**Benchtop thread coating machine**

**Who needs it and why**
- Small assembly shops and fastener suppliers still brush threadlocking adhesive onto screws by hand. The result is uneven and wasteful.
- They want a bench machine that turns one screw and lays an even band of anaerobic adhesive on its thread.
- They have no automation engineer. An operator must change sizes, and wearing units should come from catalogues.

**What it must do**
- Take screws M6 to M24, 25 to 90 mm long overall, up to 0.5 kg. Deliver it fitted for M8 hexagon heads (13 mm across flats).
- Lay a band up to 10 mm wide, anywhere from 15 mm below the top of the head to the screw's end.
- Turn at up to 200 rpm; the adhesive advances one thread pitch a turn.
- Finish an M8 screw within 8 s of the start signal. The start leaves both hands free.
- Hold at least 100 ml of adhesive, fed at up to 3 bar. Pressurised parts must stand 4 bar.

**Limits**
- Bench space 400 mm wide, 500 mm deep and 500 mm high, without hoses and leads.
- At most 15 kg, so that one person can move it.
- Nothing may close on the screw, beside the operator's fingers, with more than 50 N.
- A latching stop must halt the rotation and release the compressed air.
- Spilt adhesive must not reach the electrics.

**What it connects to**
- 230 V mains by a standard IEC cord, 75 W.
- Shop air at 6 to 7 bar by 6 mm tube.
- Luer needles to ISO 80369-7.

**Business**
- 300 machines a year, at a middle price: well below a dispensing robot.
- Our maker is a machining and sheet-metal shop. It can't pay for large moulds or press dies at this volume, and its deburring drum takes only small parts.

**Design reasoning**

**What the screw asks for**

At 200 rpm an M8 thread of 1.25 mm pitch needs a feed of 4.2 mm/s; M24, with 3 mm, needs 10 mm/s. The turning load is small: 0.5 kg lying 10 mm off centre takes 0.05 N m. Holding the screw true, metering the adhesive and keeping fingers safe will shape the machine more than power does.

**Turn the screw, hold the needle still**

A needle that circles a fixed screw would need a rotary joint for adhesive that hardens in tight metal gaps. I turn the screw instead. Its head sits in a hexagon socket in a brass jig, and a live centre presses on its other end. The 13.2 mm socket takes an M8 head; other heads get their own jigs. A magnet in the socket's floor holds a steel screw until the centre arrives.

**The tailstock and the fingers**

A 16 mm air cylinder at 5 bar would close with 100 N and return with 90 N. Each side therefore gets its own regulator, limited to 2 bar: 0.2 MPa x 201 mm² = 40 N to clamp, and 0.2 x 181 = 36 N to return. The stroke is 25 mm. Slots and rows of holes set the tailstock for length.

Spindle, tailstock and arms all stand on one 10 mm aluminium sub-base, so the clamping force closes through a single plate.

**Driving the spindle from behind**

A 56 mm motor in line with the spindle would start at the upright's outer face and reach 36 mm past the box, before any coupling. I put it behind the spindle and drive 1:1 through two 24-tooth HTD 5M pulleys: 2 x 132.5 + 24 x 5 = 385 mm, a stock belt. The NEMA 23 motor gives 0.9 N m running, far more than needed. Its 8 mm shaft takes the same pulley as the spindle.

The stainless spindle runs in two 6804 bearings side by side, and a shoulder in the upright takes the clamping thrust. Their centres are only 7 mm apart, so play grows about eightfold at the jig's mouth. The live centre steadies the far end.

**One pitch a turn, with air**

A stepper and lead screw would hold the pitch exactly, but add a motor, a driver and a screw. Air is already on the machine, so a 10 x 20 mm low-speed cylinder moves the head along an MGN12 rail. It runs out quickly and coats on the way home against a throttle. At 5 bar it pulls with 0.5 x 66 mm² = 33 N, which holds about 4.2 bar behind the piston. At 4.2 mm/s the exhaust is then 78.5 mm² x 4.2 mm/s x 5.2 bar absolute, or 0.1 l/min of free air.

Two reed switches time 13 mm of this run, and the controller trims the spindle to one turn a pitch. A small shock absorber catches the carriage when air returns after a stop and the throttle has nothing to meter. It is touched only in the last 3 mm, after the timed run.

Cylinder and shock absorber share a yoke that slides 67 mm along the crossbar, so one short stroke serves the whole length of a screw.

**A head that leaves the front open**

An upright head would stand between the operator's eyes and the thread. The arms lean back 30 degrees, and the needle points at the spindle's axis from above and behind. An air slide of 25 mm brings its tip from 28 to 3.2 mm off the axis: over an M24 head's corners at 20.8 mm, and down to an M6 thread at 3 mm. The tilt can be set by 7.7 degrees either way.

**A valve for adhesive that sets without air**

A sliding spool would trap adhesive in its fits. A silicone diaphragm keeps it away from the stem, and a PTFE poppet shuts a 1.5 mm port in an acetal body. The spring presses with 2.3 N/mm x 13.2 mm = 30 N. Adhesive at 3 bar on the full 9 mm free diameter lifts with at most 19 N, so the valve stays shut without air. A 12 mm cylinder pulls it open with 50 N.

**Pot and post**

The adhesive stands in a 55 x 66 mm polyethylene liner, about 147 ml to the brim, inside an aluminium pot whose lower cup unscrews. The adhesive doesn't touch the aluminium. The pot hangs from a 25 mm stainless post, which also carries the tubes and switch leads up from the box.

**Box, spills and stop**

The box is folded from 1.5 mm steel and closed by a 10 mm aluminium deck. The front panel's upper edge folds back under the deck against a foam strip squeezed from 2 to 1.4 mm, so a spill runs down the panel's face.

The stop button cuts 24 V to the motor driver and all solenoids. The dump valve then vents cylinders and pot, and the spring shuts the adhesive valve. A pedal starts the cycle.

**Making 300 a year**

- Plates and blocks are milled from aluminium plate and bar, and round parts turned; neither needs special dies.
- The box is punched and folded. It is too large for the deburring drum, so its exposed edges are brushed by hand.
- The belt guard is printed in PA12, because a mould would not pay.
- Only the diaphragm needs a mould, and that is a small one.
- Motor, cylinders, slide, rail, air valves and electronics other than the controller board are catalogue units.

**Assembly and service**

The box is fitted out first, then its panel. Spindle, motor, tailstock, gantry and post are built up on the deck. Loops in tubes and leads let the deck be lifted 200 mm and stood beside the box, so the electrics can be reached without disconnecting anything.

**Check against the brief**

- Screw sizes: partly met. The needle reaches M6 to M24, and each further head size needs a jig. The spare cup centre fits M8: its 7.5 mm mouth is just wider than the screw's chamfered tip of about 6.5 mm, which also bares the thread's end for the band. Each further thread size needs its own cup centre; without it, a screw that has no centre hole isn't centred at its end. Whether the magnet holds the heaviest screws is to be tested.
- Length 25 to 90 mm: met; the tailstock takes 11 to 100 mm.
- Size change by an operator: to be tried. Jig and centre are each held by one set screw, the tailstock by two screws and the yoke by a thumb screw.
- Band: partly met. 13 mm is available, from 13.5 to 93.5 mm below the head's top. Close to the jig, M6 and large screws need a longer needle, so that the needle nut clears it; a second row of holes raises the head 14 mm for that. On M8 the cup centre covers (7.5 - 6.5) / 2 = 0.5 mm of the tip's chamfer and no full thread; an 11 mm mouth would cover the thread's last 1.5 mm.
- 200 rpm: met by the motor's rating, 0.9 N m at that speed against 0.05 N m. Evenness and pitch are to be tested. The feed's 1 mm/s minimum means M6 can't follow its pitch below 60 rpm.
- M8 cycle: about 6.2 s (4.8 s for the run home, 1.4 s for the other moves); to be tested. The pedal leaves both hands free.
- Adhesive: met, 147 ml, fed through a regulator for 0.1 to 3 bar.
- 4 bar: the cup's 5 mm floor is stressed most, by about 1.24 x 0.4 x (27.7 / 5)² = 15 MPa, where 6061-T6 yields at 240 MPa or more. At 4 bar the adhesive also lifts the valve with up to 25 N, and the spring's 30 N keeps it shut; a spring 2.5 mm shorter would press with only 24.6 N, and the valve might weep. The cylinder's 50 N still lifts it. A pressure test remains.
- Space: met, about 330 x 435 x 420 mm with the head at its highest.
- Mass: met, 12.5 kg.
- Closing force: met. The centre closes with 40 N. It returns with 36 N, which matters because it leaves a 10 mm gap behind it where a finger could be pinched. The head's slide has two 6 mm bores and comes down with 2 x 28 mm² x 0.5 MPa = 28 N, plus its own weight of about 3 N; 8 mm bores would give 50 N plus the weight. The feed drives the head toward the jig with 0.5 x 78.5 = 39 N.
- Stop: missed in one point. The circuit cuts motor and air; how fast the pot empties back through its regulator is to be tested. The slide has no brake, so the head can sink when air is released. A spring must hold it up; its force, length and anchors are still to be worked out.
- Spills: to be tested. Only the deck's front edge has a seal; its sides and rear, and the switches, screen, gauge and regulator in the spill's path down the panel, must be sealed or proved tight.
- Power: about 58 W at 24 V; the mains input is to be measured.
- Connections: met, by a C14 inlet for 230 V, a 6 mm push-in elbow on a filter regulator for up to 10 bar, and a 6% luer cone 7.5 mm long.
- Price: not costed; this must be done before release.

The diaphragm is a wearing part, and its swelling in each adhesive must be tried. The PTFE poppet wears too. Wearing units should come from catalogues: does the buyer accept these two parts of our own, or should a bought valve replace ours?

**Open points**

The model that follows still lacks the spring that holds the head up. It must be worked out, and the valve chosen, before release; only the cup centres for threads other than M8 can wait for their jigs.

design.py (build123d, millimetres) builds the pieces and their assembly, and ends with product, the parts list, where each made piece names the folder of its shop programs. Its other words: bodies: what moves as one, the first standing still; joins: how the copies of a body hold; joints: a tree, each at 0 in the pose drawn; after: joints that move first; holds_by: the pair that keeps a setting, or hand, or load; couples: gears, screws, belts and cables; followers: pushed along until they touch; springs: their two ends; cables: drawn only; order: each copy with the way it comes from, and how far; show: about six seconds of the product at work; beside: lies by the product; bends: pressed aside as the other moves; yearly: how many are made in a year; spec: the ratings, loads, sizes and flows of such a product; drives: what moves each axis; tools: tool points with their payload. Part 1 of 5:

FILE: design.py
"""Benchtop thread coating machine: stepper spindle, air tailstock, air-fed dispensing head and pressure pot on a control box."""
from collections import namedtuple
from math import acos, atan2, cos, degrees, hypot, pi, radians, sin, tan

from build123d import *


# Standard threads and holes
PITCH = {2: 0.4, 3: 0.5, 4: 0.7, 5: 0.8, 6: 1.0}
CLEARANCE = {3: 3.4, 4: 4.5, 5: 5.5, 6: 6.6}
COUNTERBORE = {3: (6, 3.2), 4: (7.5, 4.4), 5: (9.5, 5.5)}  # diameter, depth
COUNTERSINK = {3: 6.72}  # ISO 10642
G18, G18_PITCH = 9.728, 0.907  # G1/8 pipe thread
FINE = 1.0  # pitch of the fine threads M8 to M16
LEAD_IN = 0.5
SEAT_PLAY, JOURNAL_PRESS = 0.01, 0.01  # bearings: the outer ring slides in its H7 seat, the inner one is pressed on its k5 journal
DOWEL_D, DOWEL_DEPTH, DOWEL_SLOT, DOWEL_LEAD_IN = 4, 7, 2, 0.3  # under each upright one dowel has a hole, and the other a slot that points at it
CUTTER_R = 3.5  # inside corners of milled outlines

# Housing
BOX_W, BOX_D, FOOT_H, BOX_TOP = 240, 350, 15, 133
SHEET, BEND_R, BEND_K = 1.5, 1.5, 0.38
BEND_OUT = SHEET + BEND_R
BEND_ALLOWANCE = pi / 2 * (BEND_R + BEND_K * SHEET)
FLOOR = FOOT_H + SHEET
CORNER_RELIEF, CORNER_GAP = 5, 0.3  # open box corners
SHEET_EDGE = 0.25  # the cut edges that a hand meets are brushed to this break before coating
RELIEF_PAST = (CORNER_RELIEF - BEND_ALLOWANCE) / 2
LIP_TOP, TOP_FLANGE, SLOPE_FLANGE = 36, 18, 14  # flanges
SLOPE_START, SLOPE_END, FLANGE_RELIEF, TOP_FLANGE_START, TOP_FLANGE_END = 2, 101.5, 3, 55, BOX_D - SHEET - CORNER_GAP
LOUVRE_L, LOUVRE_W, LOUVRE_H, LOUVRE_Z, LOUVRE_PITCH = 60, 20, 4, 72, 30
LOUVRES_RIGHT = [122 + LOUVRE_PITCH * i for i in range(7)]
LOUVRES_LEFT = LOUVRES_RIGHT[1:]
CLINCH_HOLE, STANDOFF_HOLE, STUD_HOLE, SOCKET_HOLE, STOP_HOLE = 5.4, 4.2, 4, 12.2, 16.2
FEET = [(x, y) for x in (-105, 105) for y in (17, BOX_D - 17)]

# Front panel; places on it are (x, distance up the slope)
PANEL_TILT, PANEL_FOOT, PANEL_T, PANEL_R, WINDOW_R = 25, 37, 2, 2, 0.4
RETURN_R, RETURN_LEG, SEAL_T, SEAL_SQUEEZE = 2, 8, 2, 0.6  # the top edge is folded back under the deck, and carries a foam seal
RETURN_ANGLE, RETURN_OUT, RETURN_TOP = 90 - PANEL_TILT, RETURN_R + PANEL_T, BOX_TOP - SEAL_T + SEAL_SQUEEZE
PANEL_H = (RETURN_TOP - PANEL_FOOT - RETURN_OUT * (1 - sin(radians(PANEL_TILT)))) / cos(radians(PANEL_TILT))  # up to the fold
PANEL_SCREWS = [(x, s) for x in (-113, 113) for s in (13, 91)]
ROCKER_AT, ROCKER_CUT = (-98, 52), (12, 27)
GAUGE_AT, GAUGE_CUT = (-50, 75), 41
REGULATOR_AT, REGULATOR_CUT, REGULATOR_BODY, REGULATOR_L = (-50, 29), 30.5, 40, 48
BUTTON_AT, BUTTON_CUT = (-17, 53), 10.2
SCREEN_AT, SCREEN_CUT, SCREEN_DEPTH, CLIP_X, CLIP_DEPTH = (52, 54), (90, 74), 33, 28, 12

# Inside the box
SUPPLY_AT, SUPPLY_SIZE = (-65, 279), (99, 97, 30)
SUPPLY_SCREWS = [(SUPPLY_AT[0] + x, SUPPLY_AT[1]) for x in (-27.5, 27.5)]
DRIVER_AT, DRIVER_SIZE, DRIVER_FLANGE = (-76, 168), (75.5, 118, 34), 3
DRIVER_SCREWS = [(DRIVER_AT[0], DRIVER_AT[1] + y) for y in (-56, 56)]
BOARD_AT, BOARD_L, BOARD_W, BOARD_T, BOARD_R, STANDOFF_H = (48, 122), 124, 76, 1.6, 2, 10
BOARD_HOLE, BOARD_HOLES = 3.2, [(x, y) for x in (-57, 57) for y in (-33, 33)]
BOARD_SCREWS = [(BOARD_AT[0] + x, BOARD_AT[1] + y) for x, y in BOARD_HOLES]
BOARD_PLUGS = dict(supply=(-34, 31), stop=(-20, 31), driver=(-6, 31), tail=(7, 31), feed=(16, 31), slide=(25, 31), valve=(34, 31), dump=(43, 31),
                   steps=(-33, -31), screen=(-14, -31), button=(3, -31), pedal=(14, -31), clamped=(57, 7), down=(57, -3), out=(57, -13), home=(57, -23))
MANIFOLD_AT, MANIFOLD_SIZE, GALLERY_Z, EXHAUST_X = (62, 245), (58, 96, 25), 13.5, 20
MANIFOLD_HOLES = [(10, -42), (-10, 42)]
MANIFOLD_SCREWS = [(MANIFOLD_AT[0] + x, MANIFOLD_AT[1] + y) for x, y in MANIFOLD_HOLES]
STATIONS = [19 * (i - 1.5) for i in range(4)]
SOLENOID_H, SOLENOID_PORT, SOLENOID_SCREWS = 27, 8, [(-15, -5.5), (15, 5.5)]
EARTH_AT, DECK_EARTH_AT, PANEL_EARTH_AT = (8, 330), (-30, 335), (-5, 92)
LUG_T, LOCK_T, NUT_T, STUD_FLANGE = 0.8, 0.5, 3.2, 0.8
EARTH_TIER = FLOOR + LUG_T + LOCK_T + NUT_T  # the incoming earth lies below, under a nut of its own
MAINS_AT, MAINS_CUT, MAINS_SCREW_X = (-70, 88), (28, 32), 19  # (x, z) on the rear wall
PEDAL_SOCKET_AT, AIR_INLET_AT = (92, 82), (MANIFOLD_AT[0], FLOOR + GALLERY_Z)
EXHAUSTS, EXHAUST_HOLE, NIPPLE_L = [(AIR_INLET_AT[0] + x, AIR_INLET_AT[1]) for x in (-EXHAUST_X, EXHAUST_X)], 14, 62
SERVICE_AT, SERVICE_MODULE, SERVICE_OFF, SERVICE_PLATE, SERVICE_PLUG = (-5, 88), 28, 30, 2, (24, 36)  # the plug lies above the ports, and off the wall
SERVICE_HOLES = [(x, -24) for x in (-36, 36)]
SERVICE_SCREWS = [(SERVICE_AT[0] + x, SERVICE_AT[1] + z) for x, z in SERVICE_HOLES]
DUMP_GLAND_AT, LIMITERS_AT = (45, SERVICE_AT[1] + SERVICE_PLUG[0]), [(90, 112), (67, 112)]  # regulators for the tail's clamping side, and for its return
LIMITER_BODY, LIMITER_L, LIMITER_PORT = 22, 30, 5.5
WALL_PLUG_AT = (-40, 470, 18)
STOP_AT = (114, 95)  # (y, z) on the left wall

# Deck and sub-base
DECK_FRONT, DECK_T, DECK_CORNER, DECK_EDGE = 46, 10, 2.5, 0.8
DECK_D, DECK_Y, DECK_TOP = BOX_D - DECK_FRONT, (BOX_D + DECK_FRONT) / 2, BOX_TOP + DECK_T
DECK_SCREWS = [(x, y) for x in (-111, 111) for y in (DECK_FRONT + 26, BOX_D - 26)]
GLAND_AT = (-70, 305)
SPARE_AT, SPARE_SINK = (-100, 300), 7  # the centre that is not in use stands in the deck, behind the motor
BASE_W, BASE_FRONT, BASE_D, BASE_T = 200, 78, 96, 10
BASE_Y, BASE_TOP = BASE_FRONT + BASE_D / 2, DECK_TOP + BASE_T
BASE_SCREWS, BASE_SCREW_SINK = [(x, y) for x in (-62, 54) for y in (98, 149)], 7
TRACK_LEFT, TRACK_REAR, TRACK_DEPTH, TRACK_R = -45, 136, 1.5, 7

# Spindle
AXIS_Y, AXIS_H = 115, 80
AXIS_Z = BASE_TOP + AXIS_H
UPRIGHT_X, UPRIGHT_T, UPRIGHT_FOOT, UPRIGHT_HEAD, UPRIGHT_KNEE, UPRIGHT_H = -100, 16, 74, 30, 18, 101
UPRIGHT_FACE = UPRIGHT_X + UPRIGHT_T
UPRIGHT_SCREWS, UPRIGHT_DOWELS = (-26, 26), (-13, 13)
BEARING_BORE, BEARING_OD, BEARING_W, SEAT_SHOULDER = 20, 32, 7, 29  # 6804, clearance C3
GUARD_SCREWS, SPARE_HOLE = [(-18, -31), (4, -36)], (17, -18)
SEAT_KEEPER, WASHER_T = (17, -7.5), 0.5  # a screw whose washer laps the outer ring
COLLAR_D, COLLAR_T, PILOT_D, PILOT_L, PILOT_FLAT, DRIVE_PIN_R = 23.5, 2, 10, 5, 4.4, 7.3
STUB_D, STUB_FROM, STUB_TO, SHAFT_FLAT = 8, -17, -31, 3.5
SPINDLE_OUTSIDE = [(STUB_D - 1, STUB_TO), (STUB_D - 0.02, STUB_TO + 0.5), (STUB_D - 0.02, STUB_FROM), (BEARING_BORE - 1, STUB_FROM),
                   (BEARING_BORE + JOURNAL_PRESS, STUB_FROM + 0.5), (BEARING_BORE + JOURNAL_PRESS, 0),
                   (COLLAR_D, 0), (COLLAR_D, COLLAR_T), (PILOT_D - 0.03, COLLAR_T),
                   (PILOT_D - 0.03, COLLAR_T + PILOT_L - 0.5), (PILOT_D - 1, COLLAR_T + PILOT_L)]
SPINDLE_GROOVE = (19, -2 * BEARING_W - 1.3, -2 * BEARING_W)  # DIN 471 circlip 20
JIG_D, JIG_L, JIG_FLOOR, JIG_MOUTH, JIG_MOUTH_DEPTH, JIG_TURN = 24, 19, 10, 17, 3, 35
JIG_FLATS, JIG_FLAT_FROM, JIG_FLAT_TO = 21, 2, 13
JIG_HEX, JIG_RELIEF_D, JIG_RELIEF_R = 13.2, 2, 7.3  # takes an M8 hexagon head
JIG_OUTSIDE = [(JIG_D - 1, 0), (JIG_D, 0.5), (JIG_D, JIG_L - 1), (JIG_D - 2, JIG_L)]
JIG_SEAT, JIG_LOCK = [(PILOT_D + 1, 0), (PILOT_D, 0.5), (PILOT_D, PILOT_L + 0.5)], 3
MAGNET_D, MAGNET_T, MAGNET_SINK, MAGNET_VENT = 10, 3, 0.2, 3  # draws the screw's head flat onto the socket's floor
MAGNET_SEAT, MAGNET_FLOOR = MAGNET_D + 0.1, JIG_FLOOR - MAGNET_SINK - MAGNET_T

# Belt drive: HTD 5M, 24 teeth on both shafts, belt 385
BELT_CENTRES, BELT_FALL, BELT_W, BELT_BACK = 132.5, 21, 10, 1.7
PULLEY_TEETH, PULLEY_OD, PULLEY_FLANGE, PULLEY_W = 24, 37.06, 43, 14
PULLEY_X = UPRIGHT_FACE + STUB_FROM - PULLEY_W
MOTOR_RUN, MOTOR_DROP = BELT_CENTRES * cos(radians(BELT_FALL)), BELT_CENTRES * sin(radians(BELT_FALL))
MOTOR_X, MOTOR_Y, MOTOR_Z = -85, AXIS_Y + MOTOR_RUN, AXIS_Z - MOTOR_DROP
MOTOR_FRAME, MOTOR_L, MOTOR_PILOT, MOTOR_SQUARE, MOTOR_FLANGE = 57, 56, 38.1, 47.14, 5  # NEMA 23
MOTOR_HOLES = [(x * MOTOR_SQUARE / 2, y * MOTOR_SQUARE / 2) for x in (-1, 1) for y in (-1, 1)]
MOTOR_PLATE_W, MOTOR_PLATE_H, MOTOR_PLATE_T, MOTOR_PLATE_R, MOTOR_PLATE_SCREWS = 66, 67, 8, 8, (-12, 12)
MOTOR_FOOT_W, MOTOR_FOOT_L, MOTOR_FOOT_T, MOTOR_FOOT_X = 50, 96, 10, -95
MOTOR_SLOTS, MOTOR_SLOT_TRAVEL = [(28, -37), (28, 37)], 6  # belt tension
GUARD_X, GUARD_DEPTH, GUARD_R, GUARD_WALL, GUARD_BOSS, GUARD_LUG_T, GUARD_CENTRES = -120, 17, 26, 2, 10, 6, BELT_CENTRES + 2
GUARD_ROOTS = [(-11, -18), (3, -22), (30, -33)]  # where the lug meets the wall
GUARD_EAR, GUARD_EAR_T, GUARD_EAR_W = (16, 28.5), 8, 11  # from the motor's axis: a third screw holds the guard's far end to the motor plate
GUARD_REST, EAR_WASHER_T = MOTOR_X - MOTOR_PLATE_T - GUARD_X, 0.8
NIP_W, NIP_T, NIP_GAP = 26, 3, 4.5  # a plate between the belt's runs keeps fingers out of the nips

# Tailstock
TAIL_X, TAIL_T, TAIL_KNEE, TAIL_TOP, TAIL_HEAD_Y = 34, 10, 169, 249, 103
TAIL_FOOT_L, TAIL_FOOT_T, TAIL_FOOT_Z, TAIL_W = 64, 10, BASE_TOP - TRACK_DEPTH, TRACK_REAR - BASE_FRONT
TAIL_FOOT_X, TAIL_SEAT = TAIL_X + TAIL_T - TAIL_FOOT_L, TAIL_FOOT_Z + TAIL_FOOT_T
TAIL_SCREWS, TAIL_DOWELS = (8, 50), (20, 38)  # from the front edge
TAIL_SLOTS, TAIL_SLOT_X, TAIL_TRAVEL, TAIL_HOLES = (13, 47), 7, 38, [10 + 19 * i for i in range(5)]
TAIL_SETTING = [TAIL_HOLES[0] - TAIL_SLOT_X + side * TAIL_TRAVEL / 2 for side in (-1, 1)]
TAIL_BORE, TAIL_STROKE, TAIL_BODY, TAIL_COVER, TAIL_FLAT, TAIL_NOSE, TAIL_ROD, TAIL_ROD_OUT = 16, 25, 69, 21, 9, 10, 5, 20
CYLINDER_PORT, CYLINDER_NOSE_L, CYLINDER_COVER_L = 5, 8, 10
REED_W, REED_L, TAIL_REED_X, TAIL_REED_TURN = 4.5, 14, 80, -105  # reed switches
REED_BAND, REED_LEAD, REED_REACH = 0.3, 5.5, 3.5  # band's thickness; the lead's place, and how far the piston is sensed, from the middle
CENTRE_BEARING, SPACER_D, SPACER_BORE, SPACER_L = (5, 13, 4), 12.98, 10.5, 4  # two 695 with a spacer between their outer rings
ARBOR_X, ARBOR_D, ARBOR_BODY, ARBOR_STEP, ARBOR_FLATS, ARBOR_FLAT_L, ARBOR_THREAD = 30, 8, 9.5, 10, 7, 4, 7
ARBOR_CLIP = ARBOR_STEP + 2 * CENTRE_BEARING[2] + SPACER_L
ARBOR_L, ARBOR_JOURNAL, CENTRE_SEAT = ARBOR_CLIP + 1.8, CENTRE_BEARING[0] + JOURNAL_PRESS / 2, CENTRE_BEARING[1] + SEAT_PLAY
ARBOR_OUTSIDE = [(ARBOR_D - 0.6, 0), (ARBOR_D, 0.3), (ARBOR_D, ARBOR_BODY), (6.6, ARBOR_BODY), (6.6, ARBOR_STEP), (ARBOR_JOURNAL, ARBOR_STEP),
                 (ARBOR_JOURNAL, ARBOR_L - 0.3), (4.4, ARBOR_L)]
ARBOR_GROOVE = (3.2, ARBOR_CLIP, ARBOR_CLIP + 0.65)  # DIN 6799
CENTRE_X, CENTRE_D, CENTRE_BODY, CENTRE_NOSE, CENTRE_CONE, CENTRE_L, CENTRE_LOCK = 24, 18, 21, 10, 38, 45, 10
CENTRE_SHOULDER = CENTRE_X - ARBOR_X + ARBOR_CLIP
CENTRE_HUB = [(CENTRE_D - 1, 0), (CENTRE_D, 0.5), (CENTRE_D, CENTRE_BODY - 1), (CENTRE_D - 2, CENTRE_BODY)]
CENTRE_OUTSIDE = [*CENTRE_HUB, (CENTRE_NOSE, CENTRE_BODY), (CENTRE_NOSE, CENTRE_CONE), (2, CENTRE_L)]
CENTRE_INSIDE = [(CENTRE_SEAT + 1, 0), (CENTRE_SEAT, 0.5), (CENTRE_SEAT, CENTRE_SHOULDER), (11, CENTRE_SHOULDER), (11, CENTRE_SHOULDER + 2.5)]
HOLLOW_NOSE, HOLLOW_TIP, HOLLOW_MOUTH = 12, 8.5, 7.5  # the change centre's 90 degree cup, for M8 screws without a centre hole; the needle passes over its tip
HOLLOW_OUTSIDE = [*CENTRE_HUB, (HOLLOW_NOSE, CENTRE_BODY), (HOLLOW_NOSE, CENTRE_L - 4), (HOLLOW_TIP, CENTRE_L)]

# Gantry; places on it are (x, u up the arms, n square to their front)
LEAN, ARM_Y, ARM_W, ARM_T, ARM_XS = 30, 141, 28, 10, (-78, 72)
ARM_SCREWS = (13, 25)  # behind the toe
BAR_X, BAR_U, BAR_L, BAR_W, BAR_T, BAR_SCREW_U = 7, 168, 180, 30, 10, 10
PIVOT_N, PIVOT_HOLE, ARM_STEP, ARM_RELIEF, ARM_TOP, ARM_FILLET = -19, 6.2, 149.5, 8, 183, 2.5
PAD_T, PAD_HALF, EAR_T, EAR_R = 6, 14, 10, 9
PAD_FACE = -PIVOT_N - PAD_T
TILT = round(degrees(acos((-PIVOT_N - ARM_RELIEF) / hypot(PAD_FACE, PAD_HALF)) - atan2(PAD_HALF, PAD_FACE)), 1)
RAIL_X, RAIL_L, RAIL_W, RAIL_H, GUIDE_H = 11.5, 165, 12, 8, 13  # MGN12H
RAIL_HOLES = [25 * i for i in range(-3, 4)]
BAR_LOW, BAR_HIGH, BAR_END_HOLES = BAR_U - BAR_W / 2, BAR_U + BAR_W / 2, (-4, 4)
CARRIAGE_X, CARRIAGE_HOLES = 19, [(x, y) for x in (-10, 10) for y in (-10, 10)]

# Feed unit: low-speed cylinder and shock absorber on one yoke, which is set along the crossbar
FEED_U, FEED_N, FEED_X, FEED_PORTS_TURN, FEED_BANJO_TURN = 195, 9, 36, 20, 48
FEED_BORE, FEED_STROKE, FEED_BODY, FEED_COVER, FEED_FLAT, FEED_NOSE, FEED_ROD, FEED_ROD_OUT = 10, 20, 70, 14, 6.5, 8, 4, 28
FEED_BARREL, FEED_REED_TURN = FEED_BORE + 1, 90
FEED_REEDS = [FEED_X + (FEED_BODY + side * FEED_STROKE) / 2 for side in (-1, 1)]  # switches behind the barrel, over the piston's middle when out and home
FEED_SETTING, YOKE_PLAY, YOKE_LEFT, YOKE_RIGHT, YOKE_LOW = (-47, 20), 0.1, 17, 42, 143
YOKE_SCREWS, SETTING_AT = [(x, 148) for x in (23, 36)], ((YOKE_LEFT + YOKE_RIGHT) / 2, 158)
STOP_PINS, STOP_PIN_U, STOP_PIN_DEPTH = (YOKE_LEFT + FEED_SETTING[0] - 2, YOKE_RIGHT + FEED_SETTING[1] + 2), 176, 6
CAP_X, CAP_T, CAP_H, CAP_SCREW, CAP_SLOT = 51, 14, 9, 8.5, FEED_BARREL + 2 * REED_BAND + 0.2
CHANNEL_W, CHANNEL_DEPTH = 6, 3  # the out switch slides in this channel of the saddle, under the cap
SADDLE_BACK, SADDLE_LEDGE, SADDLE_HALF, SADDLE_NOTCH, SADDLE_WALL, SADDLE_FRONT = 8, 1.5, 11.5, 190, 5, 17
LINK_T, LINK_BACK, LINK_FRONT, LINK_LIP = 5, 3.9, 12.5, 161
LINK_TOP, LINK_N = BAR_LOW - YOKE_PLAY, (LINK_BACK + LINK_FRONT) / 2
JOINT_X, JOINT_L = FEED_X - FEED_ROD_OUT + 5.5, 15.5  # floating joint
LUG_W, LUG_HALF, LUG_NOSE, LUG_SCREW = 10, 8, 4.5, 4.5
LUG_X = JOINT_X - JOINT_L - LUG_W
DAMPER_U, DAMPER_N, DAMPER_X, DAMPER_L, DAMPER_CAP, DAMPER_CAP_END = 151, 25, 47, 48, 24, 6
DAMPER_STROKE, DAMPER_RESERVE = 6, 3  # at home the plunger is pushed in by half its stroke
BLOCK_X, BLOCK_T, BLOCK_HALF, BLOCK_SCREWS = 79, 14, 8.5, (3.5, 10.5)
PLATE_N, PLATE_T = BAR_T + GUIDE_H, 6
PLATE_LEFT, PLATE_RIGHT, PLATE_LOW, PLATE_HIGH, PLATE_NOSE, PLATE_FILLET = LUG_X, 35, 143, FEED_U + LUG_HALF, 155, 4

# Head
SLIDE_X, SLIDE_U, SLIDE_N, SLIDE_W, SLIDE_L, SLIDE_BASE, SLIDE_H = 16.5, 182.5, PLATE_N + PLATE_T, 33, 75, 12.5, 18
SLIDE_STROKE, SLIDE_DOWN, SLIDE_BORE, SLIDE_BORE_X, SLIDE_PORT_N = 25, 10, 6, 8, 6
SLIDE_SCREWS, SLIDE_PORTS = (149, 190), (161, 213)
SLIDE_GROOVE, SLIDE_REED_U = 4, 163
HEAD_N, HEAD_T, HEAD_LEFT, HEAD_W, HEAD_LOW, HEAD_L = SLIDE_N + SLIDE_H, 6, -3, 56, 117, 94
HEAD_FACE, HEAD_SCREWS = HEAD_N + HEAD_T, [(26.5, 167), (41, 167)]
HEAD_RAISED = 14  # a second row of holes in the table lifts the head for half-inch needles, 31 overall
TABLE_HOLES = [(x - SLIDE_X, u + row - SLIDE_U, SLIDE_H) for row in (0, HEAD_RAISED) for x, u in HEAD_SCREWS]
VALVE_X, VALVE_N, VALVE_LIFT = 5, 62.5, 0.5
ACTUATOR_U, ACTUATOR_L, ACTUATOR_W, ACTUATOR_D, ACTUATOR_SCREWS, ACTUATOR_PORTS = 160, 52, 16, 19, (178, 198), (169, 206)
ACTUATOR_BORE, ACTUATOR_BOSS = 12, 14
HOLDER_U, HOLDER_T, HOLDER_LEFT, HOLDER_RIGHT, HOLDER_FRONT = 106, 6, -5, 18, 74
STRAP_W, STRAP_T, STRAP_TOP, STRAP_SCREWS = 7, 4.5, 156, (121, 149)
STRAP_X = HOLDER_RIGHT - STRAP_W / 2

# Glue valve
DIAPHRAGM_U, DIAPHRAGM_D, DIAPHRAGM_T, DIAPHRAGM_HOLE = 106, 12.2, 1, 3
BEAD_W, BEAD_H, BEAD_R, BEAD_SQUEEZE = 0.9, 1, 0.3, 0.4  # a bead under the web's rim, and one round its hole
BEAD_SEAT, HUB_D, LIP_D = BEAD_SQUEEZE - BEAD_H, DIAPHRAGM_HOLE + 2 * BEAD_W, DIAPHRAGM_D - 2 * BEAD_W - 0.2
FREE_D, FREE_DEPTH, BACKING_D, BACKING_RISE = 9, 0.6, 10, 0.3  # the stem's cone and the bonnet's chamfer back the web
BODY_D, BODY_NECK, CHAMBER_D, CHAMBER_DEPTH, PORT_D, INLET_R, INLET_AT = 12, 14, 7.5, 6.5, 1.5, 2.95, -9
BOSS_W, BOSS_BAND, BARB_SEAT, BARB_THREAD = 6, 12.6, 8.5, 5
FLANGE_D, BONNET_FROM, BOSS_FROM, BOSS_TO = 17, -5.5, INLET_AT - BOSS_W / 2, -7
LUER_TIP, LUER_ROOT, HUB_TOP, NEEDLE_TIP = -24.5, -17, -19.5, -36.5  # 6% luer cone 7.5 long, ISO 80369-7
BODY_RELIEFS = [(BODY_NECK - 1.4, BONNET_FROM, BONNET_FROM + 1.5), (BODY_D - 1.4, BOSS_FROM - 1.5, BOSS_FROM)]
BODY_THREADS = [(BODY_NECK, BODY_RELIEFS[0][2], BEAD_SEAT), (BODY_D, LUER_ROOT, BODY_RELIEFS[1][1])]
BODY_LOWER = [(4, LUER_TIP), (4 + 0.06 * (LUER_ROOT - LUER_TIP), LUER_ROOT), (BODY_D - 1.2, LUER_ROOT), (BODY_D, LUER_ROOT + 0.6), (BODY_D, BOSS_FROM)]
BODY_UPPER = [(FLANGE_D, BOSS_TO), (FLANGE_D, BONNET_FROM), (BODY_NECK, BONNET_FROM), (BODY_NECK, BEAD_SEAT - 0.6), (BODY_NECK - 1.2, BEAD_SEAT), (LIP_D, BEAD_SEAT), (LIP_D, 0)]
BONNET_D, BONNET_SEAT, BONNET_CUP, BONNET_RING, BONNET_NECK, BONNET_TO = 15, HOLDER_U - DIAPHRAGM_U, 9.5, 13, 11, 33
COLLAR_ROOM, SPRING_ROOM, SPRING_TOP, STEM_D, WEEP_D, WEEP_AT = 9, 7.6, 24, 5, 1.5, 7.5
BONNET_THREAD, BONNET_GROOVE = DIAPHRAGM_T - 1.5 * FINE, (BONNET_NECK, BONNET_CUP, BONNET_CUP + 1.5)
LOCK_AT, LOCK_D, LOCK_W = BONNET_SEAT + HOLDER_T / 2, 14.4, 3  # the holder's two screws bear in this groove, on the bonnet's thick wall
LOCK_GROOVE = (LOCK_D, LOCK_AT - LOCK_W / 2, LOCK_AT + LOCK_W / 2)
BONNET_OUTSIDE = [(FLANGE_D, BONNET_FROM), (FLANGE_D, BONNET_SEAT), (BONNET_D - 0.03, BONNET_SEAT), (BONNET_D - 0.03, BONNET_CUP - 0.5), (BONNET_D - 1.03, BONNET_CUP),
                  (BONNET_RING, BONNET_CUP), (BONNET_RING, BONNET_CUP + 3), (BONNET_NECK, BONNET_CUP + 3), (BONNET_NECK, BONNET_TO - 0.5), (BONNET_NECK - 1, BONNET_TO)]
STEM_COLLAR_D, STEM_COLLAR, STEM_TOP, STEM_STUD, STUD_D, STEM_EYE = 8.6, 2.2, 41, -4.5, 2, 3.5
POPPET_D, POPPET_FACE, POPPET_HEAD, POPPET_THREAD, STUD_RUN_OUT = 4, 3.7, 1.5, -5.1, DIAPHRAGM_T - 1.2
STUD_RELIEF = (1.4, STUD_RUN_OUT, DIAPHRAGM_T)  # lets the poppet run up to the shoulder
STEM_OUTSIDE = [(1.5, STEM_STUD), (STUD_D, STEM_STUD + 0.25), (STUD_D, DIAPHRAGM_T), (HUB_D, DIAPHRAGM_T),
                (STEM_COLLAR_D, DIAPHRAGM_T + BACKING_RISE), (STEM_COLLAR_D, STEM_COLLAR), (STEM_D - 0.1, STEM_COLLAR), (STEM_D - 0.1, STEM_TOP - 0.4), (STEM_D - 0.9, STEM_TOP)]
POPPET_OUTSIDE = [(POPPET_FACE, -CHAMBER_DEPTH), (POPPET_D, 0.15 - CHAMBER_DEPTH), (POPPET_D, BEAD_SEAT - POPPET_HEAD - 1), (HUB_D + 0.2, BEAD_SEAT - POPPET_HEAD),
                  (HUB_D + 0.2, BEAD_SEAT), (DIAPHRAGM_HOLE, BEAD_SEAT), (DIAPHRAGM_HOLE, DIAPHRAGM_T)]
SPRING_WIRE, SPRING_OD, SPRING_COILS, SPRING_FREE, SPRING_FITTED = 0.9, 7.2, 10, 35, SPRING_TOP - STEM_COLLAR
NUT_D, NUT_FROM, NUT_TO, NUT_FLOOR, NUT_HOLE = 16, -28.5, BOSS_FROM - 1.2, HUB_TOP - 1, 7  # passes the widest hub, 6.73, and catches its 7.8 lugs
NUT_THREAD = NUT_TO - NUT_FLOOR - 1.5 * FINE
NUT_OUTSIDE = [(NUT_D - 6, NUT_FROM), (NUT_D, NUT_FROM + 5), (NUT_D, NUT_TO - 1), (NUT_D - 2, NUT_TO)]
FLUTES, FLUTE_D, FLUTE_DEPTH, FLUTE_TO = 8, 6, 0.5, NUT_TO - 4.5  # the nut's grip
FLUTE_R = (NUT_D + FLUTE_D) / 2 - FLUTE_DEPTH
COUPLING_FROM, COUPLING_D, COUPLING_L, COUPLING_LOCK, COUPLING_THREAD = 35, 9, 13, 3, 5.5
COUPLING_BORE, COUPLING_SOCKET = STEM_D + 0.4, 6.5  # stem and screw have 0.25 of play each way: the cylinder only pulls, and the spring alone shuts
COUPLING_OUTSIDE = [(COUPLING_D - 1, 0), (COUPLING_D, 0.5), (COUPLING_D, COUPLING_L - 0.5), (COUPLING_D - 1, COUPLING_L)]

# Post and pot
POST_AT, POST_D, POST_WALL, POST_TOP, POST_SINK, POST_BORE = (0, 300), 25, 1.5, 356, 5, 25.1
POST_L, HOSE_HOLE = POST_TOP - DECK_TOP + POST_SINK, POST_D - 2 * POST_WALL
SOCKET_FLANGE, SOCKET_FLANGE_T, SOCKET_HUB, SOCKET_H, SOCKET_LOCKS = 58, 10, 38, 57, (25, 45)
SOCKET_SCREWS = [(24 * cos(radians(a)), 24 * sin(radians(a))) for a in (90, 210, 330)]
SOCKET_OUTSIDE = [(SOCKET_FLANGE - 1, 0), (SOCKET_FLANGE, 0.5), (SOCKET_FLANGE, SOCKET_FLANGE_T - 0.5), (SOCKET_FLANGE - 1, SOCKET_FLANGE_T),
                  (SOCKET_HUB, SOCKET_FLANGE_T), (SOCKET_HUB, SOCKET_H - 1), (SOCKET_HUB - 2, SOCKET_H)]
SOCKET_INSIDE = [(POST_BORE + 2, SOCKET_H), (POST_BORE, SOCKET_H - 1), (POST_BORE, 0)]
POT_X, POT_Z, POT_D, POT_H, POT_COLLAR, POT_BOSS, POT_BOSS_R = 84.5, 236, 66, 121, 101, 47, 5
POT_THREAD, POT_PITCH, POT_THREAD_L, POT_SHOULDER = 64, 1.5, 13, 20
POT_RIM, POT_RIM_TOP, POT_EDGE = 70, POT_COLLAR + 4, 0.5
POT_OUTSIDE = [(POT_THREAD - 2, 0), (POT_THREAD, 1), (POT_THREAD, POT_THREAD_L + 3), (64.6, POT_THREAD_L + 3), (64.6, POT_SHOULDER), (POT_D - 0.05, POT_SHOULDER),
               (POT_D - 0.05, POT_COLLAR), (POT_RIM - 2 * POT_EDGE, POT_COLLAR), (POT_RIM, POT_COLLAR + POT_EDGE), (POT_RIM, POT_RIM_TOP - POT_EDGE),
               (POT_RIM - 2 * POT_EDGE, POT_RIM_TOP), (POT_BOSS, POT_RIM_TOP), (POT_BOSS, POT_H)]
POT_GROOVE = (61.5, POT_THREAD_L, POT_THREAD_L + 3)  # O-ring 61 x 2
POT_INSIDE = [(58.6, 0), (56, 4), (56, 61), (50, 64), (50, 99), (36, 99), (36, 109)]
LINER_D, LINER_H = 55, 66  # low enough to come out with the cup, above the deck
VENT_SEAT, VENT_SEAT_D = 31.7, 18  # spot face for the vent valve's sealing ring
POT_INLET_Z, RELIEF_AT, RELIEF_ANGLE, RELIEF_FLAT, GLAND_THREAD = 70, (-18.5, 115), 45, 20, 8
CUP_D, CUP_H, CUP_FLOOR, CUP_THREAD, CUP_MOUTH = 70, 32, 5, (16, 24), 64.7
CUP_Z, CUP_LEDGE, LINER_SEAT = POT_Z + POT_SHOULDER - CUP_H, CUP_H - POT_SHOULDER, LINER_D + 0.4  # the ledge stops on the pot's end
CUP_OUTSIDE = [(CUP_D - 2, 0), (CUP_D, 1), (CUP_D, CUP_H - 0.7), (CUP_D - 1.4, CUP_H)]
CUP_INSIDE = [(CUP_MOUTH + 1.5, CUP_H), (CUP_MOUTH, CUP_H - 2.2), (CUP_MOUTH, CUP_THREAD[1]), (POT_THREAD, CUP_THREAD[1]), (POT_THREAD, CUP_THREAD[0]),
              (POT_THREAD + 0.4, CUP_THREAD[0]), (POT_THREAD + 0.4, CUP_LEDGE), (LINER_SEAT + 2, CUP_LEDGE), (LINER_SEAT, CUP_LEDGE - 2), (LINER_SEAT, CUP_FLOOR)]
BRACKET_T, BRACKET_RING, BRACKET_BOSS, BRACKET_NECK, BRACKET_EAR, BRACKET_SLIT = 20, 40, 20, 28, 20, 2
BRACKET_ENDS, BRACKET_SCREWS, BRACKET_Z = (-31, POT_X + 53), (-24.5, POT_X + 46.5), POT_Z + POT_COLLAR - BRACKET_T

# Pedal and push-in fittings
PEDAL_AT, PEDAL_TURN, PEDAL_W, PEDAL_L, PEDAL_H, PEDAL_PIVOT = (210, 46), -4, 63, 96, 31, (32, 19)
BANJO_Z, BANJO_REACH, ELBOW_Z, ELBOW_REACH, UNION_H = 7, 19, 15, 20, 16

# Frames
RIGHT, LEFT, BACK, FRONT, UP, DOWN = (Vector(v) for v in ((1, 0, 0), (-1, 0, 0), (0, 1, 0), (0, -1, 0), (0, 0, 1), (0, 0, -1)))
GANTRY = Plane((0, ARM_Y, BASE_TOP), RIGHT, UP.rotate(Axis.X, 90 - LEAN))
PANEL = Plane((0, 0, PANEL_FOOT), RIGHT, UP.rotate(Axis.X, 90 - PANEL_TILT))
ALONG, OUTWARD, SLOPE, PROUD = GANTRY.y_dir, GANTRY.z_dir, PANEL.y_dir, PANEL.z_dir
ON_BASE, ON_TOP = (Align.CENTER, Align.CENTER, Align.MIN), (Align.CENTER, Align.CENTER, Align.MAX)


def gantry(x, u, n):
    return GANTRY.from_local_coords((x, u, n))


def panel(x, s, h=0):
    return PANEL.from_local_coords((x, s, h))


def valve(z):
    """A point on the needle's axis, z above the diaphragm's seat."""
    return gantry(VALVE_X, DIAPHRAGM_U + z, VALVE_N)


def facing(at, way=UP, x=None):
    """The place whose z axis leaves `at` along `way`."""
    return Location(Plane(origin=at, x_dir=x, z_dir=way))


def slope_point(s, depth):
    """(y, z) of a point s up the panel's slope and `depth` behind its face."""
    return tuple(panel(0, s, -depth))[1:]


# Hole features. `way` points out of the face; each hole is entered in the chart that the shop's programs work from.
HoleRow = namedtuple("HoleRow", "kind d at way depth through size")
hole_chart = []


def charted(kind, d, places, way, depth, through, size=0):
    hole_chart.extend(HoleRow(kind, d, Vector(at), Vector(way), depth, through, size) for at in places)
    return Locations(*[facing(at, way) for at in places])


def drilled(d, places, way, depth, through=True):
    with charted("drill", d, places, way, depth, through):
        Hole(d / 2, depth)


def reamed(d, places, way, depth, through=True):
    with charted("ream", d, places, way, depth, through):
        Hole(d / 2, depth)
        CounterSinkHole(d / 2 - 0.1, d / 2 + 0.3, depth if through else depth + 1, 90)


def tapped(d, places, way, depth, through=False, pitch=None):
    pitch = pitch or PITCH[d]
    with charted("tap", d, places, way, depth, through, pitch):
        Hole(d / 2, depth)
        if not through:
            Hole((d - pitch) / 2, depth + 2 * pitch)


def counterbored(m, places, way, depth, sink=None):
    sink = sink or COUNTERBORE[m][1]
    charted("counterbore", COUNTERBORE[m][0], places, way, sink, False)
    with charted("drill", CLEARANCE[m], places, way, depth, True):
        CounterBoreHole(CLEARANCE[m] / 2, COUNTERBORE[m][0] / 2, sink, depth)


def countersunk(m, places, way, depth):
    with charted("drill", CLEARANCE[m], places, way, depth, True, COUNTERSINK[m]):
        CounterSinkHole(CLEARANCE[m] / 2, COUNTERSINK[m] / 2, depth, 90)


def seat(d, at, depth, way=UP):
    """A bored seat with its lead-in."""
    with Locations(facing(at, way)):
        CounterSinkHole(d / 2, d / 2 + LEAD_IN, depth, 90)


def dowel_seats(hole, slot, z):
    """In an upright's foot, at two places along x: the hole places it, and the slot only keeps it from turning."""
    reamed(DOWEL_D, [(hole, 0, z)], FRONT, DOWEL_DEPTH, through=False)
    for width, depth, taper in ((DOWEL_D, DOWEL_DEPTH, 0), (DOWEL_D + 2 * DOWEL_LEAD_IN, DOWEL_LEAD_IN, 45)):
        with BuildSketch(Plane((slot, 0, z), RIGHT, BACK)) as sketch:
            SlotCenterToCenter(DOWEL_SLOT, width)
        extrude(sketch.sketch, depth, taper=taper, mode=Mode.SUBTRACT)


def rod(d, low, high, mode=Mode.ADD):
    with Locations((0, 0, low)):
        Cylinder(d / 2, high - low, align=ON_BASE, mode=mode)


def block(x, y, z, mode=Mode.ADD):
    """A box between two limits on each axis."""
    with Locations((min(x), min(y), min(z))):
        Box(abs(x[1] - x[0]), abs(y[1] - y[0]), abs(z[1] - z[0]), align=Align.MIN, mode=mode)


def half_section(contour):
    """The face between the z axis and a contour of (diameter, z) points."""
    points = [(d / 2, z) for d, z in contour]
    with BuildSketch(Plane.XZ) as sketch:
        with BuildLine():
            Polyline((0, points[0][1]), *points, (0, points[-1][1]), close=True)
        make_face()
    return sketch.sketch


def groove(d, low, high):
    return half_section([(100, low), (100, high)]) - half_section([(d, low), (d, high)])


def outline(points, plane=Plane.XY):
    with BuildSketch(plane) as sketch:
        with BuildLine():
            Polyline(*points, close=True)
        make_face()
    return sketch.sketch


def hexagon(across_flats, z=0):
    with BuildSketch(Plane.XY.offset(z)) as sketch:
        RegularPolygon(across_flats / 2, 6, major_radius=False)
    return sketch.sketch


def corners(sketch, *points):
    return [sketch.vertices().sort_by_distance((*p, 0))[0] for p in points]


# ---------------------------------------------------------------- Control box

def louvre(edge=0):
    """The body of one hood, with its mouth at z = 0 and its lip broken by `edge`."""
    with BuildPart() as part:
        Wedge(LOUVRE_L, LOUVRE_H, LOUVRE_W, LOUVRE_H, 0, LOUVRE_L - LOUVRE_H, 0, align=(Align.CENTER, Align.MIN, Align.MIN))
        if edge:
            chamfer(part.faces().sort_by(Axis.Z)[0].edges().sort_by(Axis.Y)[1:], edge)
    return part.part


def make_housing():
    """One folded tray, its origin under the middle of the front lip's foot on the bench."""
    half, tangent, knee = BOX_W / 2, BOX_W / 2 - BEND_OUT, FOOT_H + BEND_OUT
    near, far, shoulder = BEND_OUT + RELIEF_PAST, BOX_D - BEND_OUT - RELIEF_PAST, BOX_TOP - BEND_OUT
    root, notch = PANEL_T + BEND_OUT, SLOPE_START - FLANGE_RELIEF

    def bend(plane, leg):
        """A quarter turn from +x to +y about the plane's origin, and a leg that runs on toward -x."""
        with BuildSketch(plane) as sketch:
            Circle(BEND_OUT)
            Circle(BEND_R, mode=Mode.SUBTRACT)
            Rectangle(BEND_OUT, BEND_OUT, align=Align.MIN, mode=Mode.INTERSECT)
            if leg:
                with Locations((-leg, BEND_R)):
                    Rectangle(leg, SHEET, align=Align.MIN)
        return sketch.sketch

    def outside(p):
        """Whether a point lies on the outer skin, no higher than the corner reliefs."""
        beyond = max(abs(p.X) - tangent, abs(p.Y - BOX_D / 2) - BOX_D / 2 + BEND_OUT, 0)
        return p.Z < knee + RELIEF_PAST + 0.01 and abs(hypot(beyond, max(knee - p.Z, 0)) - BEND_OUT) < 0.01

    hood, hollow = louvre(SHEET_EDGE), louvre()
    with BuildPart() as part:
        side = [(near, knee), (near, knee + RELIEF_PAST), (0, knee + RELIEF_PAST), (0, PANEL_FOOT + notch / cos(radians(PANEL_TILT))), slope_point(notch, root),
                slope_point(SLOPE_END, root), (TOP_FLANGE_START, shoulder - RELIEF_PAST), (TOP_FLANGE_START, shoulder), (TOP_FLANGE_END, shoulder),
                (TOP_FLANGE_END, shoulder - RELIEF_PAST), (BOX_D, shoulder - RELIEF_PAST), (BOX_D, knee + RELIEF_PAST), (far, knee + RELIEF_PAST), (far, knee)]
        extrude(outline(side, Plane.YZ.offset(half - SHEET)), SHEET, RIGHT)
        extrude(bend(Plane((tangent, near, knee), RIGHT, BACK), 0), far - near, BACK)
        extrude(bend(Plane((tangent, TOP_FLANGE_START, shoulder), RIGHT, FRONT), TOP_FLANGE - BEND_OUT), TOP_FLANGE_END - TOP_FLANGE_START, BACK)
        extrude(bend(Plane(panel(tangent, SLOPE_START, -root), RIGHT, -SLOPE), SLOPE_FLANGE - BEND_OUT), SLOPE_END - SLOPE_START, SLOPE)
        mirror(about=Plane.YZ)
        block((-tangent, tangent), (near, far), (FOOT_H, FLOOR))
        inner, wall = tangent - RELIEF_PAST, half - SHEET - CORNER_GAP
        block((-inner, inner), (BEND_OUT, BOX_D - BEND_OUT), (FOOT_H, FLOOR))
        for y, way, top in ((BEND_OUT, FRONT, LIP_TOP), (BOX_D - BEND_OUT, BACK, BOX_TOP)):
            extrude(bend(Plane((-inner, y, knee), way, way.cross(DOWN)), 0), 2 * inner, RIGHT)
            faces = (y + way.Y * BEND_R, y + way.Y * BEND_OUT)
            block((-inner, inner), faces, (knee, top))
            block((-wall, wall), faces, (knee + RELIEF_PAST, top))
        # Edge break up the four open corners, round the outside of their reliefs, and along the top of the lip and the rear wall
        for end in (0, -1):
            faces = part.faces().filter_by(Axis.Y).group_by(Axis.Y)[end]
            uprights = [edge for edge in faces.edges().filter_by(Axis.Z) if edge.length > CORNER_RELIEF]
            relief = [edge for edge in part.edges() if edge.length < CORNER_RELIEF and abs((edge @ 0.5).Y - faces[0].center().Y) < CORNER_RELIEF and outside(edge @ 0.5)]
            chamfer([*uprights, *relief, faces.sort_by(SortBy.AREA)[-1].edges().sort_by(Axis.Z)[-1]], SHEET_EDGE)
        # Louvres, open toward the rear
        for way, places in ((RIGHT, LOUVRES_RIGHT), (LEFT, LOUVRES_LEFT)):
            for x, shape, mode in ((half, hood, Mode.ADD), (half - SHEET, hollow, Mode.SUBTRACT)):
                with Locations(*[facing((way.X * x, y + LOUVRE_W / 2, LOUVRE_Z), FRONT, FRONT.cross(-way)) for y in places]):
                    add(shape, mode=mode)
        for d, places in ((CLINCH_HOLE, FEET + DRIVER_SCREWS + MANIFOLD_SCREWS), (CLEARANCE[3], SUPPLY_SCREWS), (STANDOFF_HOLE, BOARD_SCREWS), (STUD_HOLE, [EARTH_AT])):
            drilled(d, [(x, y, FLOOR) for x, y in places], UP, SHEET)
        drilled(CLINCH_HOLE, [(x, y, BOX_TOP) for x, y in DECK_SCREWS], UP, SHEET)
        drilled(CLINCH_HOLE, [panel(x, s, -PANEL_T) for x, s in PANEL_SCREWS], PROUD, SHEET)
        for d, places in ((SOCKET_HOLE, (PEDAL_SOCKET_AT, AIR_INLET_AT, DUMP_GLAND_AT, *LIMITERS_AT)), (EXHAUST_HOLE, EXHAUSTS), (CLINCH_HOLE, SERVICE_SCREWS)):
            drilled(d, [(x, BOX_D, z) for x, z in places], BACK, SHEET)
        drilled(CLEARANCE[3], [(MAINS_AT[0] + x, BOX_D, MAINS_AT[1]) for x in (-MAINS_SCREW_X, MAINS_SCREW_X)], BACK, SHEET)
        drilled(STOP_HOLE, [(-half, *STOP_AT)], LEFT, SHEET)
        with Locations((MAINS_AT[0], BOX_D, MAINS_AT[1])):
            Box(MAINS_CUT[0], 2 * SHEET, MAINS_CUT[1], mode=Mode.SUBTRACT)
    return part.part


def make_front_panel():
    """What runs off the deck's front edge lands on the fold's shoulder, and is shed down the panel's face."""
    fold = Axis((0, PANEL_H, -RETURN_R), LEFT)
    with BuildPart() as part:
        with BuildSketch() as face:
            Rectangle(BOX_W, PANEL_H, align=(Align.CENTER, Align.MIN))
            fillet(face.vertices().group_by(Axis.Y)[0], PANEL_R)
            for at, size in ((ROCKER_AT, ROCKER_CUT), (SCREEN_AT, SCREEN_CUT)):
                with Locations(at):
                    RectangleRounded(*size, WINDOW_R, mode=Mode.SUBTRACT)
            for places, d in (([GAUGE_AT], GAUGE_CUT), ([REGULATOR_AT], REGULATOR_CUT), ([BUTTON_AT], BUTTON_CUT), (PANEL_SCREWS, CLEARANCE[4])):
                with Locations(*places):
                    Circle(d / 2, mode=Mode.SUBTRACT)
        extrude(amount=PANEL_T)
        revolve(part.faces().sort_by(Axis.Y)[-1], fold, RETURN_ANGLE)
        square = UP.rotate(fold, RETURN_ANGLE)
        with BuildSketch(Plane(fold.position + square * RETURN_R, RIGHT, square)) as flange:
            Rectangle(BOX_W, RETURN_LEG, align=(Align.CENTER, Align.MIN))
            fillet(flange.vertices().group_by(Axis.Y)[-1], PANEL_R)
        extrude(amount=PANEL_T)
    return part.part


def make_controller_board():
    with BuildPart() as part:
        with BuildSketch():
            RectangleRounded(BOARD_L, BOARD_W, BOARD_R)
            with Locations(*BOARD_HOLES):
                Circle(BOARD_HOLE / 2, mode=Mode.SUBTRACT)
        extrude(amount=BOARD_T)
    return part.part


def make_deck():
    def top(places):
        return [(x, y - DECK_Y, DECK_T) for x, y in places]

    with BuildPart() as part:
        with BuildSketch() as sketch:
            Rectangle(BOX_W, DECK_D)
            chamfer(sketch.vertices(), DECK_CORNER)
        extrude(amount=DECK_T)
        chamfer(part.edges().group_by(Axis.Z)[-1], DECK_EDGE)
        counterbored(4, top(DECK_SCREWS), UP, DECK_T)
        tapped(5, top(BASE_SCREWS + [(MOTOR_FOOT_X + x, MOTOR_Y + y) for x, y in MOTOR_SLOTS]), UP, DECK_T, through=True)
        tapped(4, top([(POST_AT[0] + x, POST_AT[1] + y) for x, y in SOCKET_SCREWS] + [DECK_EARTH_AT]), UP, DECK_T, through=True)
        tapped(12, top([GLAND_AT]), UP, DECK_T, through=True, pitch=1.5)
        drilled(HOLLOW_NOSE + 0.3, top([SPARE_AT]), UP, SPARE_SINK, through=False)
        seat(POST_BORE, top([POST_AT])[0], POST_SINK)
        with Locations(*top([POST_AT])):
            Hole(HOSE_HOLE / 2)
    return part.part

def make_sub_base():
    with BuildPart() as part:
        Box(BASE_W, BASE_D, BASE_T, align=ON_BASE)
        # Track for the tail foot, open to the front and right
        with BuildSketch(Plane.XY.offset(BASE_T)):
            with Locations((TRACK_LEFT, TRACK_REAR - BASE_Y)):
                RectangleRounded(BASE_W, BASE_D, TRACK_R, align=(Align.MIN, Align.MAX))
        extrude(amount=-TRACK_DEPTH, mode=Mode.SUBTRACT)
        counterbored(5, [(x, y - BASE_Y, BASE_T) for x, y in BASE_SCREWS], UP, BASE_T, BASE_SCREW_SINK)
        floor = BASE_T - TRACK_DEPTH
        tapped(5, [(x, BASE_FRONT + y - BASE_Y, floor) for x in TAIL_HOLES for y in TAIL_SLOTS], UP, floor, through=True)
        middle = UPRIGHT_X + UPRIGHT_T / 2
        reamed(DOWEL_D, [(middle, AXIS_Y + y - BASE_Y, BASE_T) for y in UPRIGHT_DOWELS], UP, BASE_T)
        counterbored(5, [(middle, AXIS_Y + y - BASE_Y, 0) for y in UPRIGHT_SCREWS], DOWN, BASE_T)
        counterbored(5, [(x, ARM_Y + y - BASE_Y, 0) for x in ARM_XS for y in ARM_SCREWS], DOWN, BASE_T)
    return part.part


# ---------------------------------------------------------------- Spindle

def make_spindle_upright():
    foot, head = UPRIGHT_FOOT / 2, UPRIGHT_HEAD / 2
    with BuildPart() as part:
        extrude(outline([(-foot, 0), (foot, 0), (foot, UPRIGHT_KNEE), (head, UPRIGHT_H), (-head, UPRIGHT_H), (-foot, UPRIGHT_KNEE)]), UPRIGHT_T)
        seat(BEARING_OD + SEAT_PLAY, (0, AXIS_H, UPRIGHT_T), 2 * BEARING_W)
        with Locations((0, AXIS_H)):
            Hole(SEAT_SHOULDER / 2)
        counterbored(4, [(x, AXIS_H + y, UPRIGHT_T) for x, y in GUARD_SCREWS], UP, UPRIGHT_T, 5)
        tapped(3, [(x, AXIS_H + y, UPRIGHT_T) for x, y in (SEAT_KEEPER, SPARE_HOLE)], UP, 6.5)
        tapped(5, [(x, 0, UPRIGHT_T / 2) for x in UPRIGHT_SCREWS], FRONT, 10)
        dowel_seats(*UPRIGHT_DOWELS, UPRIGHT_T / 2)
    return part.part


def make_spindle():
    with BuildPart() as part:
        revolve(half_section(SPINDLE_OUTSIDE), Axis.Z)
        revolve(groove(*SPINDLE_GROOVE), Axis.Z, mode=Mode.SUBTRACT)
        block((SHAFT_FLAT, STUB_D), (-STUB_D, STUB_D), (STUB_TO, STUB_FROM - 2), Mode.SUBTRACT)
        block((-PILOT_D, PILOT_D), (-PILOT_D, -PILOT_FLAT), (COLLAR_T + 1, COLLAR_T + PILOT_L), Mode.SUBTRACT)
        reamed(3, [(DRIVE_PIN_R, 0, COLLAR_T)], UP, 5, through=False)
    return part.part


def make_jig():
    with BuildPart() as part:
        revolve(half_section(JIG_OUTSIDE), Axis.Z)
        revolve(half_section(JIG_SEAT), Axis.Z, mode=Mode.SUBTRACT)
        seat(JIG_MOUTH, (0, 0, JIG_L), JIG_MOUTH_DEPTH)
        extrude(hexagon(JIG_HEX, JIG_FLOOR), JIG_L, mode=Mode.SUBTRACT)
        step = JIG_L - JIG_MOUTH_DEPTH
        drilled(JIG_RELIEF_D, [Vector(JIG_RELIEF_R, 0, step).rotate(Axis.Z, a) for a in range(0, 360, 60)], UP, step - JIG_FLOOR, through=False)
        rod(MAGNET_SEAT, MAGNET_FLOOR, JIG_FLOOR, Mode.SUBTRACT)
        rod(MAGNET_VENT, 0, JIG_FLOOR, Mode.SUBTRACT)
        for side in (-1, 1):
            block((side * JIG_FLATS / 2, side * JIG_D), (-JIG_D, JIG_D), (JIG_FLAT_FROM, JIG_FLAT_TO), Mode.SUBTRACT)
        drilled(3.1, [(DRIVE_PIN_R, 0, 0)], DOWN, 3.5, through=False)
        tapped(3, [(0, -JIG_D / 2, JIG_LOCK)], FRONT, (JIG_D - PILOT_D) / 2 + 0.5, through=True)
    return part.part


def make_belt_guard():
    reach, far = UPRIGHT_X - GUARD_X, Vector(GUARD_CENTRES, 0).rotate(Axis.Z, -BELT_FALL)
    ear = Vector(MOTOR_RUN, -MOTOR_DROP) + GUARD_EAR

    def oval(r, z):
        with BuildSketch(Plane.XY.offset(z)) as sketch:
            SlotCenterPoint(far / 2, (0, 0), 2 * r)
        return sketch.sketch

    with BuildPart() as part:
        # Lug behind the upright, with a buttress at its rear screw
        for places, depth in ((GUARD_SCREWS + GUARD_ROOTS, GUARD_LUG_T), (GUARD_SCREWS[1:] + GUARD_ROOTS[1:], GUARD_DEPTH)):
            with BuildSketch(Plane.XY.offset(reach - depth)):
                with Locations(*places):
                    Circle(GUARD_BOSS / 2)
                make_hull()
            extrude(amount=depth)
        extrude(oval(GUARD_R, 0), GUARD_DEPTH)
        fillet(part.edges().group_by(Axis.Z)[0], 1.5)
        # Round the motor's pulley the wall runs on, and stands on the motor plate; the ear's slot allows for the belt's tension
        with BuildSketch(Plane.XY.offset(GUARD_DEPTH)):
            with Locations(far):
                Circle(GUARD_R)
                Rectangle(GUARD_R, 2 * GUARD_R, rotation=-BELT_FALL, align=(Align.MIN, Align.CENTER), mode=Mode.INTERSECT)
        extrude(amount=GUARD_REST - GUARD_DEPTH)
        with BuildSketch(Plane.XY.offset(GUARD_REST)):
            with Locations(ear):
                SlotCenterToCenter(MOTOR_SLOT_TRAVEL, GUARD_EAR_W)
                Rectangle(MOTOR_SLOT_TRAVEL + GUARD_EAR_W, GUARD_R, align=(Align.CENTER, Align.MAX))
                SlotCenterToCenter(MOTOR_SLOT_TRAVEL, CLEARANCE[4], mode=Mode.SUBTRACT)
        extrude(amount=-GUARD_EAR_T)
        extrude(oval(GUARD_R - GUARD_WALL, GUARD_WALL), GUARD_REST, mode=Mode.SUBTRACT)
        for width, low in ((NIP_T, GUARD_WALL), (NIP_W, GUARD_DEPTH - NIP_T)):
            with BuildSketch(Plane.XY.offset(low)):
                with Locations((MOTOR_RUN / 2, -MOTOR_DROP / 2)):
                    Rectangle(BELT_CENTRES, width, rotation=-BELT_FALL)
                with Locations((0, 0), (MOTOR_RUN, -MOTOR_DROP)):
                    Circle(PULLEY_FLANGE / 2 + NIP_GAP, mode=Mode.SUBTRACT)
            extrude(amount=GUARD_DEPTH - low)
        drilled(5, [(x, y, reach) for x, y in GUARD_SCREWS], UP, GUARD_LUG_T + 1, through=False)
    return part.part


def make_motor_plate():
    height = MOTOR_Z - DECK_TOP - MOTOR_FOOT_T
    with BuildPart() as part:
        with BuildSketch() as sketch:
            Rectangle(MOTOR_PLATE_W, MOTOR_PLATE_H, align=(Align.CENTER, Align.MIN))
            fillet(sketch.vertices().group_by(Axis.Y)[-1], MOTOR_PLATE_R)
        extrude(amount=MOTOR_PLATE_T)
        seat(MOTOR_PILOT + 0.1, (0, height, MOTOR_PLATE_T), MOTOR_PLATE_T)
        tapped(4, [(x, height + y, MOTOR_PLATE_T) for x, y in [*MOTOR_HOLES, GUARD_EAR]], UP, MOTOR_PLATE_T, through=True)
        tapped(4, [(x, 0, MOTOR_PLATE_T / 2) for x in MOTOR_PLATE_SCREWS], FRONT, 8)
    return part.part


def clamp_slot(centre, travel, angle, top):
    """Sketches of a slot for an M5 screw and of the recess for its head."""
    with BuildSketch(Plane.XY.offset(top)) as shank:
        with Locations(centre):
            SlotCenterToCenter(travel, CLEARANCE[5], rotation=angle)
    with BuildSketch(Plane.XY.offset(top)) as head:
        with Locations(centre):
            SlotCenterToCenter(travel, COUNTERBORE[5][0], rotation=angle)
    return shank.sketch, head.sketch


def make_motor_foot():
    with BuildPart() as part:
        Box(MOTOR_FOOT_W, MOTOR_FOOT_L, MOTOR_FOOT_T, align=(Align.MIN, Align.CENTER, Align.MIN))
        for centre in MOTOR_SLOTS:
            shank, head = clamp_slot(centre, MOTOR_SLOT_TRAVEL, 90, MOTOR_FOOT_T)
            extrude(shank, -MOTOR_FOOT_T, mode=Mode.SUBTRACT)
            extrude(head, -COUNTERBORE[5][1], mode=Mode.SUBTRACT)
        counterbored(4, [(MOTOR_X - MOTOR_PLATE_T / 2 - MOTOR_FOOT_X, y, 0) for y in MOTOR_PLATE_SCREWS], DOWN, MOTOR_FOOT_T)
    return part.part


# ---------------------------------------------------------------- Tailstock

def make_tail_foot():
    middle = TAIL_FOOT_L - TAIL_T / 2
    with BuildPart() as part:
        Box(TAIL_FOOT_L, TAIL_W - 0.05, TAIL_FOOT_T, align=Align.MIN)
        for y in TAIL_SLOTS:
            shank, head = clamp_slot((TAIL_SLOT_X - TAIL_FOOT_X, y), TAIL_TRAVEL, 0, TAIL_FOOT_T)
            extrude(shank, -TAIL_FOOT_T, mode=Mode.SUBTRACT)
            extrude(head, -COUNTERBORE[5][1], mode=Mode.SUBTRACT)
        reamed(DOWEL_D, [(middle, y, TAIL_FOOT_T) for y in TAIL_DOWELS], UP, TAIL_FOOT_T)
        counterbored(4, [(middle, y, 0) for y in TAIL_SCREWS], DOWN, TAIL_FOOT_T)
    return part.part


def make_tail_upright():
    top = TAIL_TOP - TAIL_SEAT
    with BuildPart() as part:
        extrude(outline([(0, 0), (TAIL_W, 0), (TAIL_W, top), (TAIL_HEAD_Y - BASE_FRONT, top), (0, TAIL_KNEE - TAIL_SEAT)]), TAIL_T)
        tapped(TAIL_NOSE, [(AXIS_Y - BASE_FRONT, AXIS_Z - TAIL_SEAT, TAIL_T)], UP, TAIL_T, through=True, pitch=FINE)
        tapped(4, [(x, 0, TAIL_T / 2) for x in TAIL_SCREWS], FRONT, 8)
        dowel_seats(*TAIL_DOWELS, TAIL_T / 2)
    return part.part
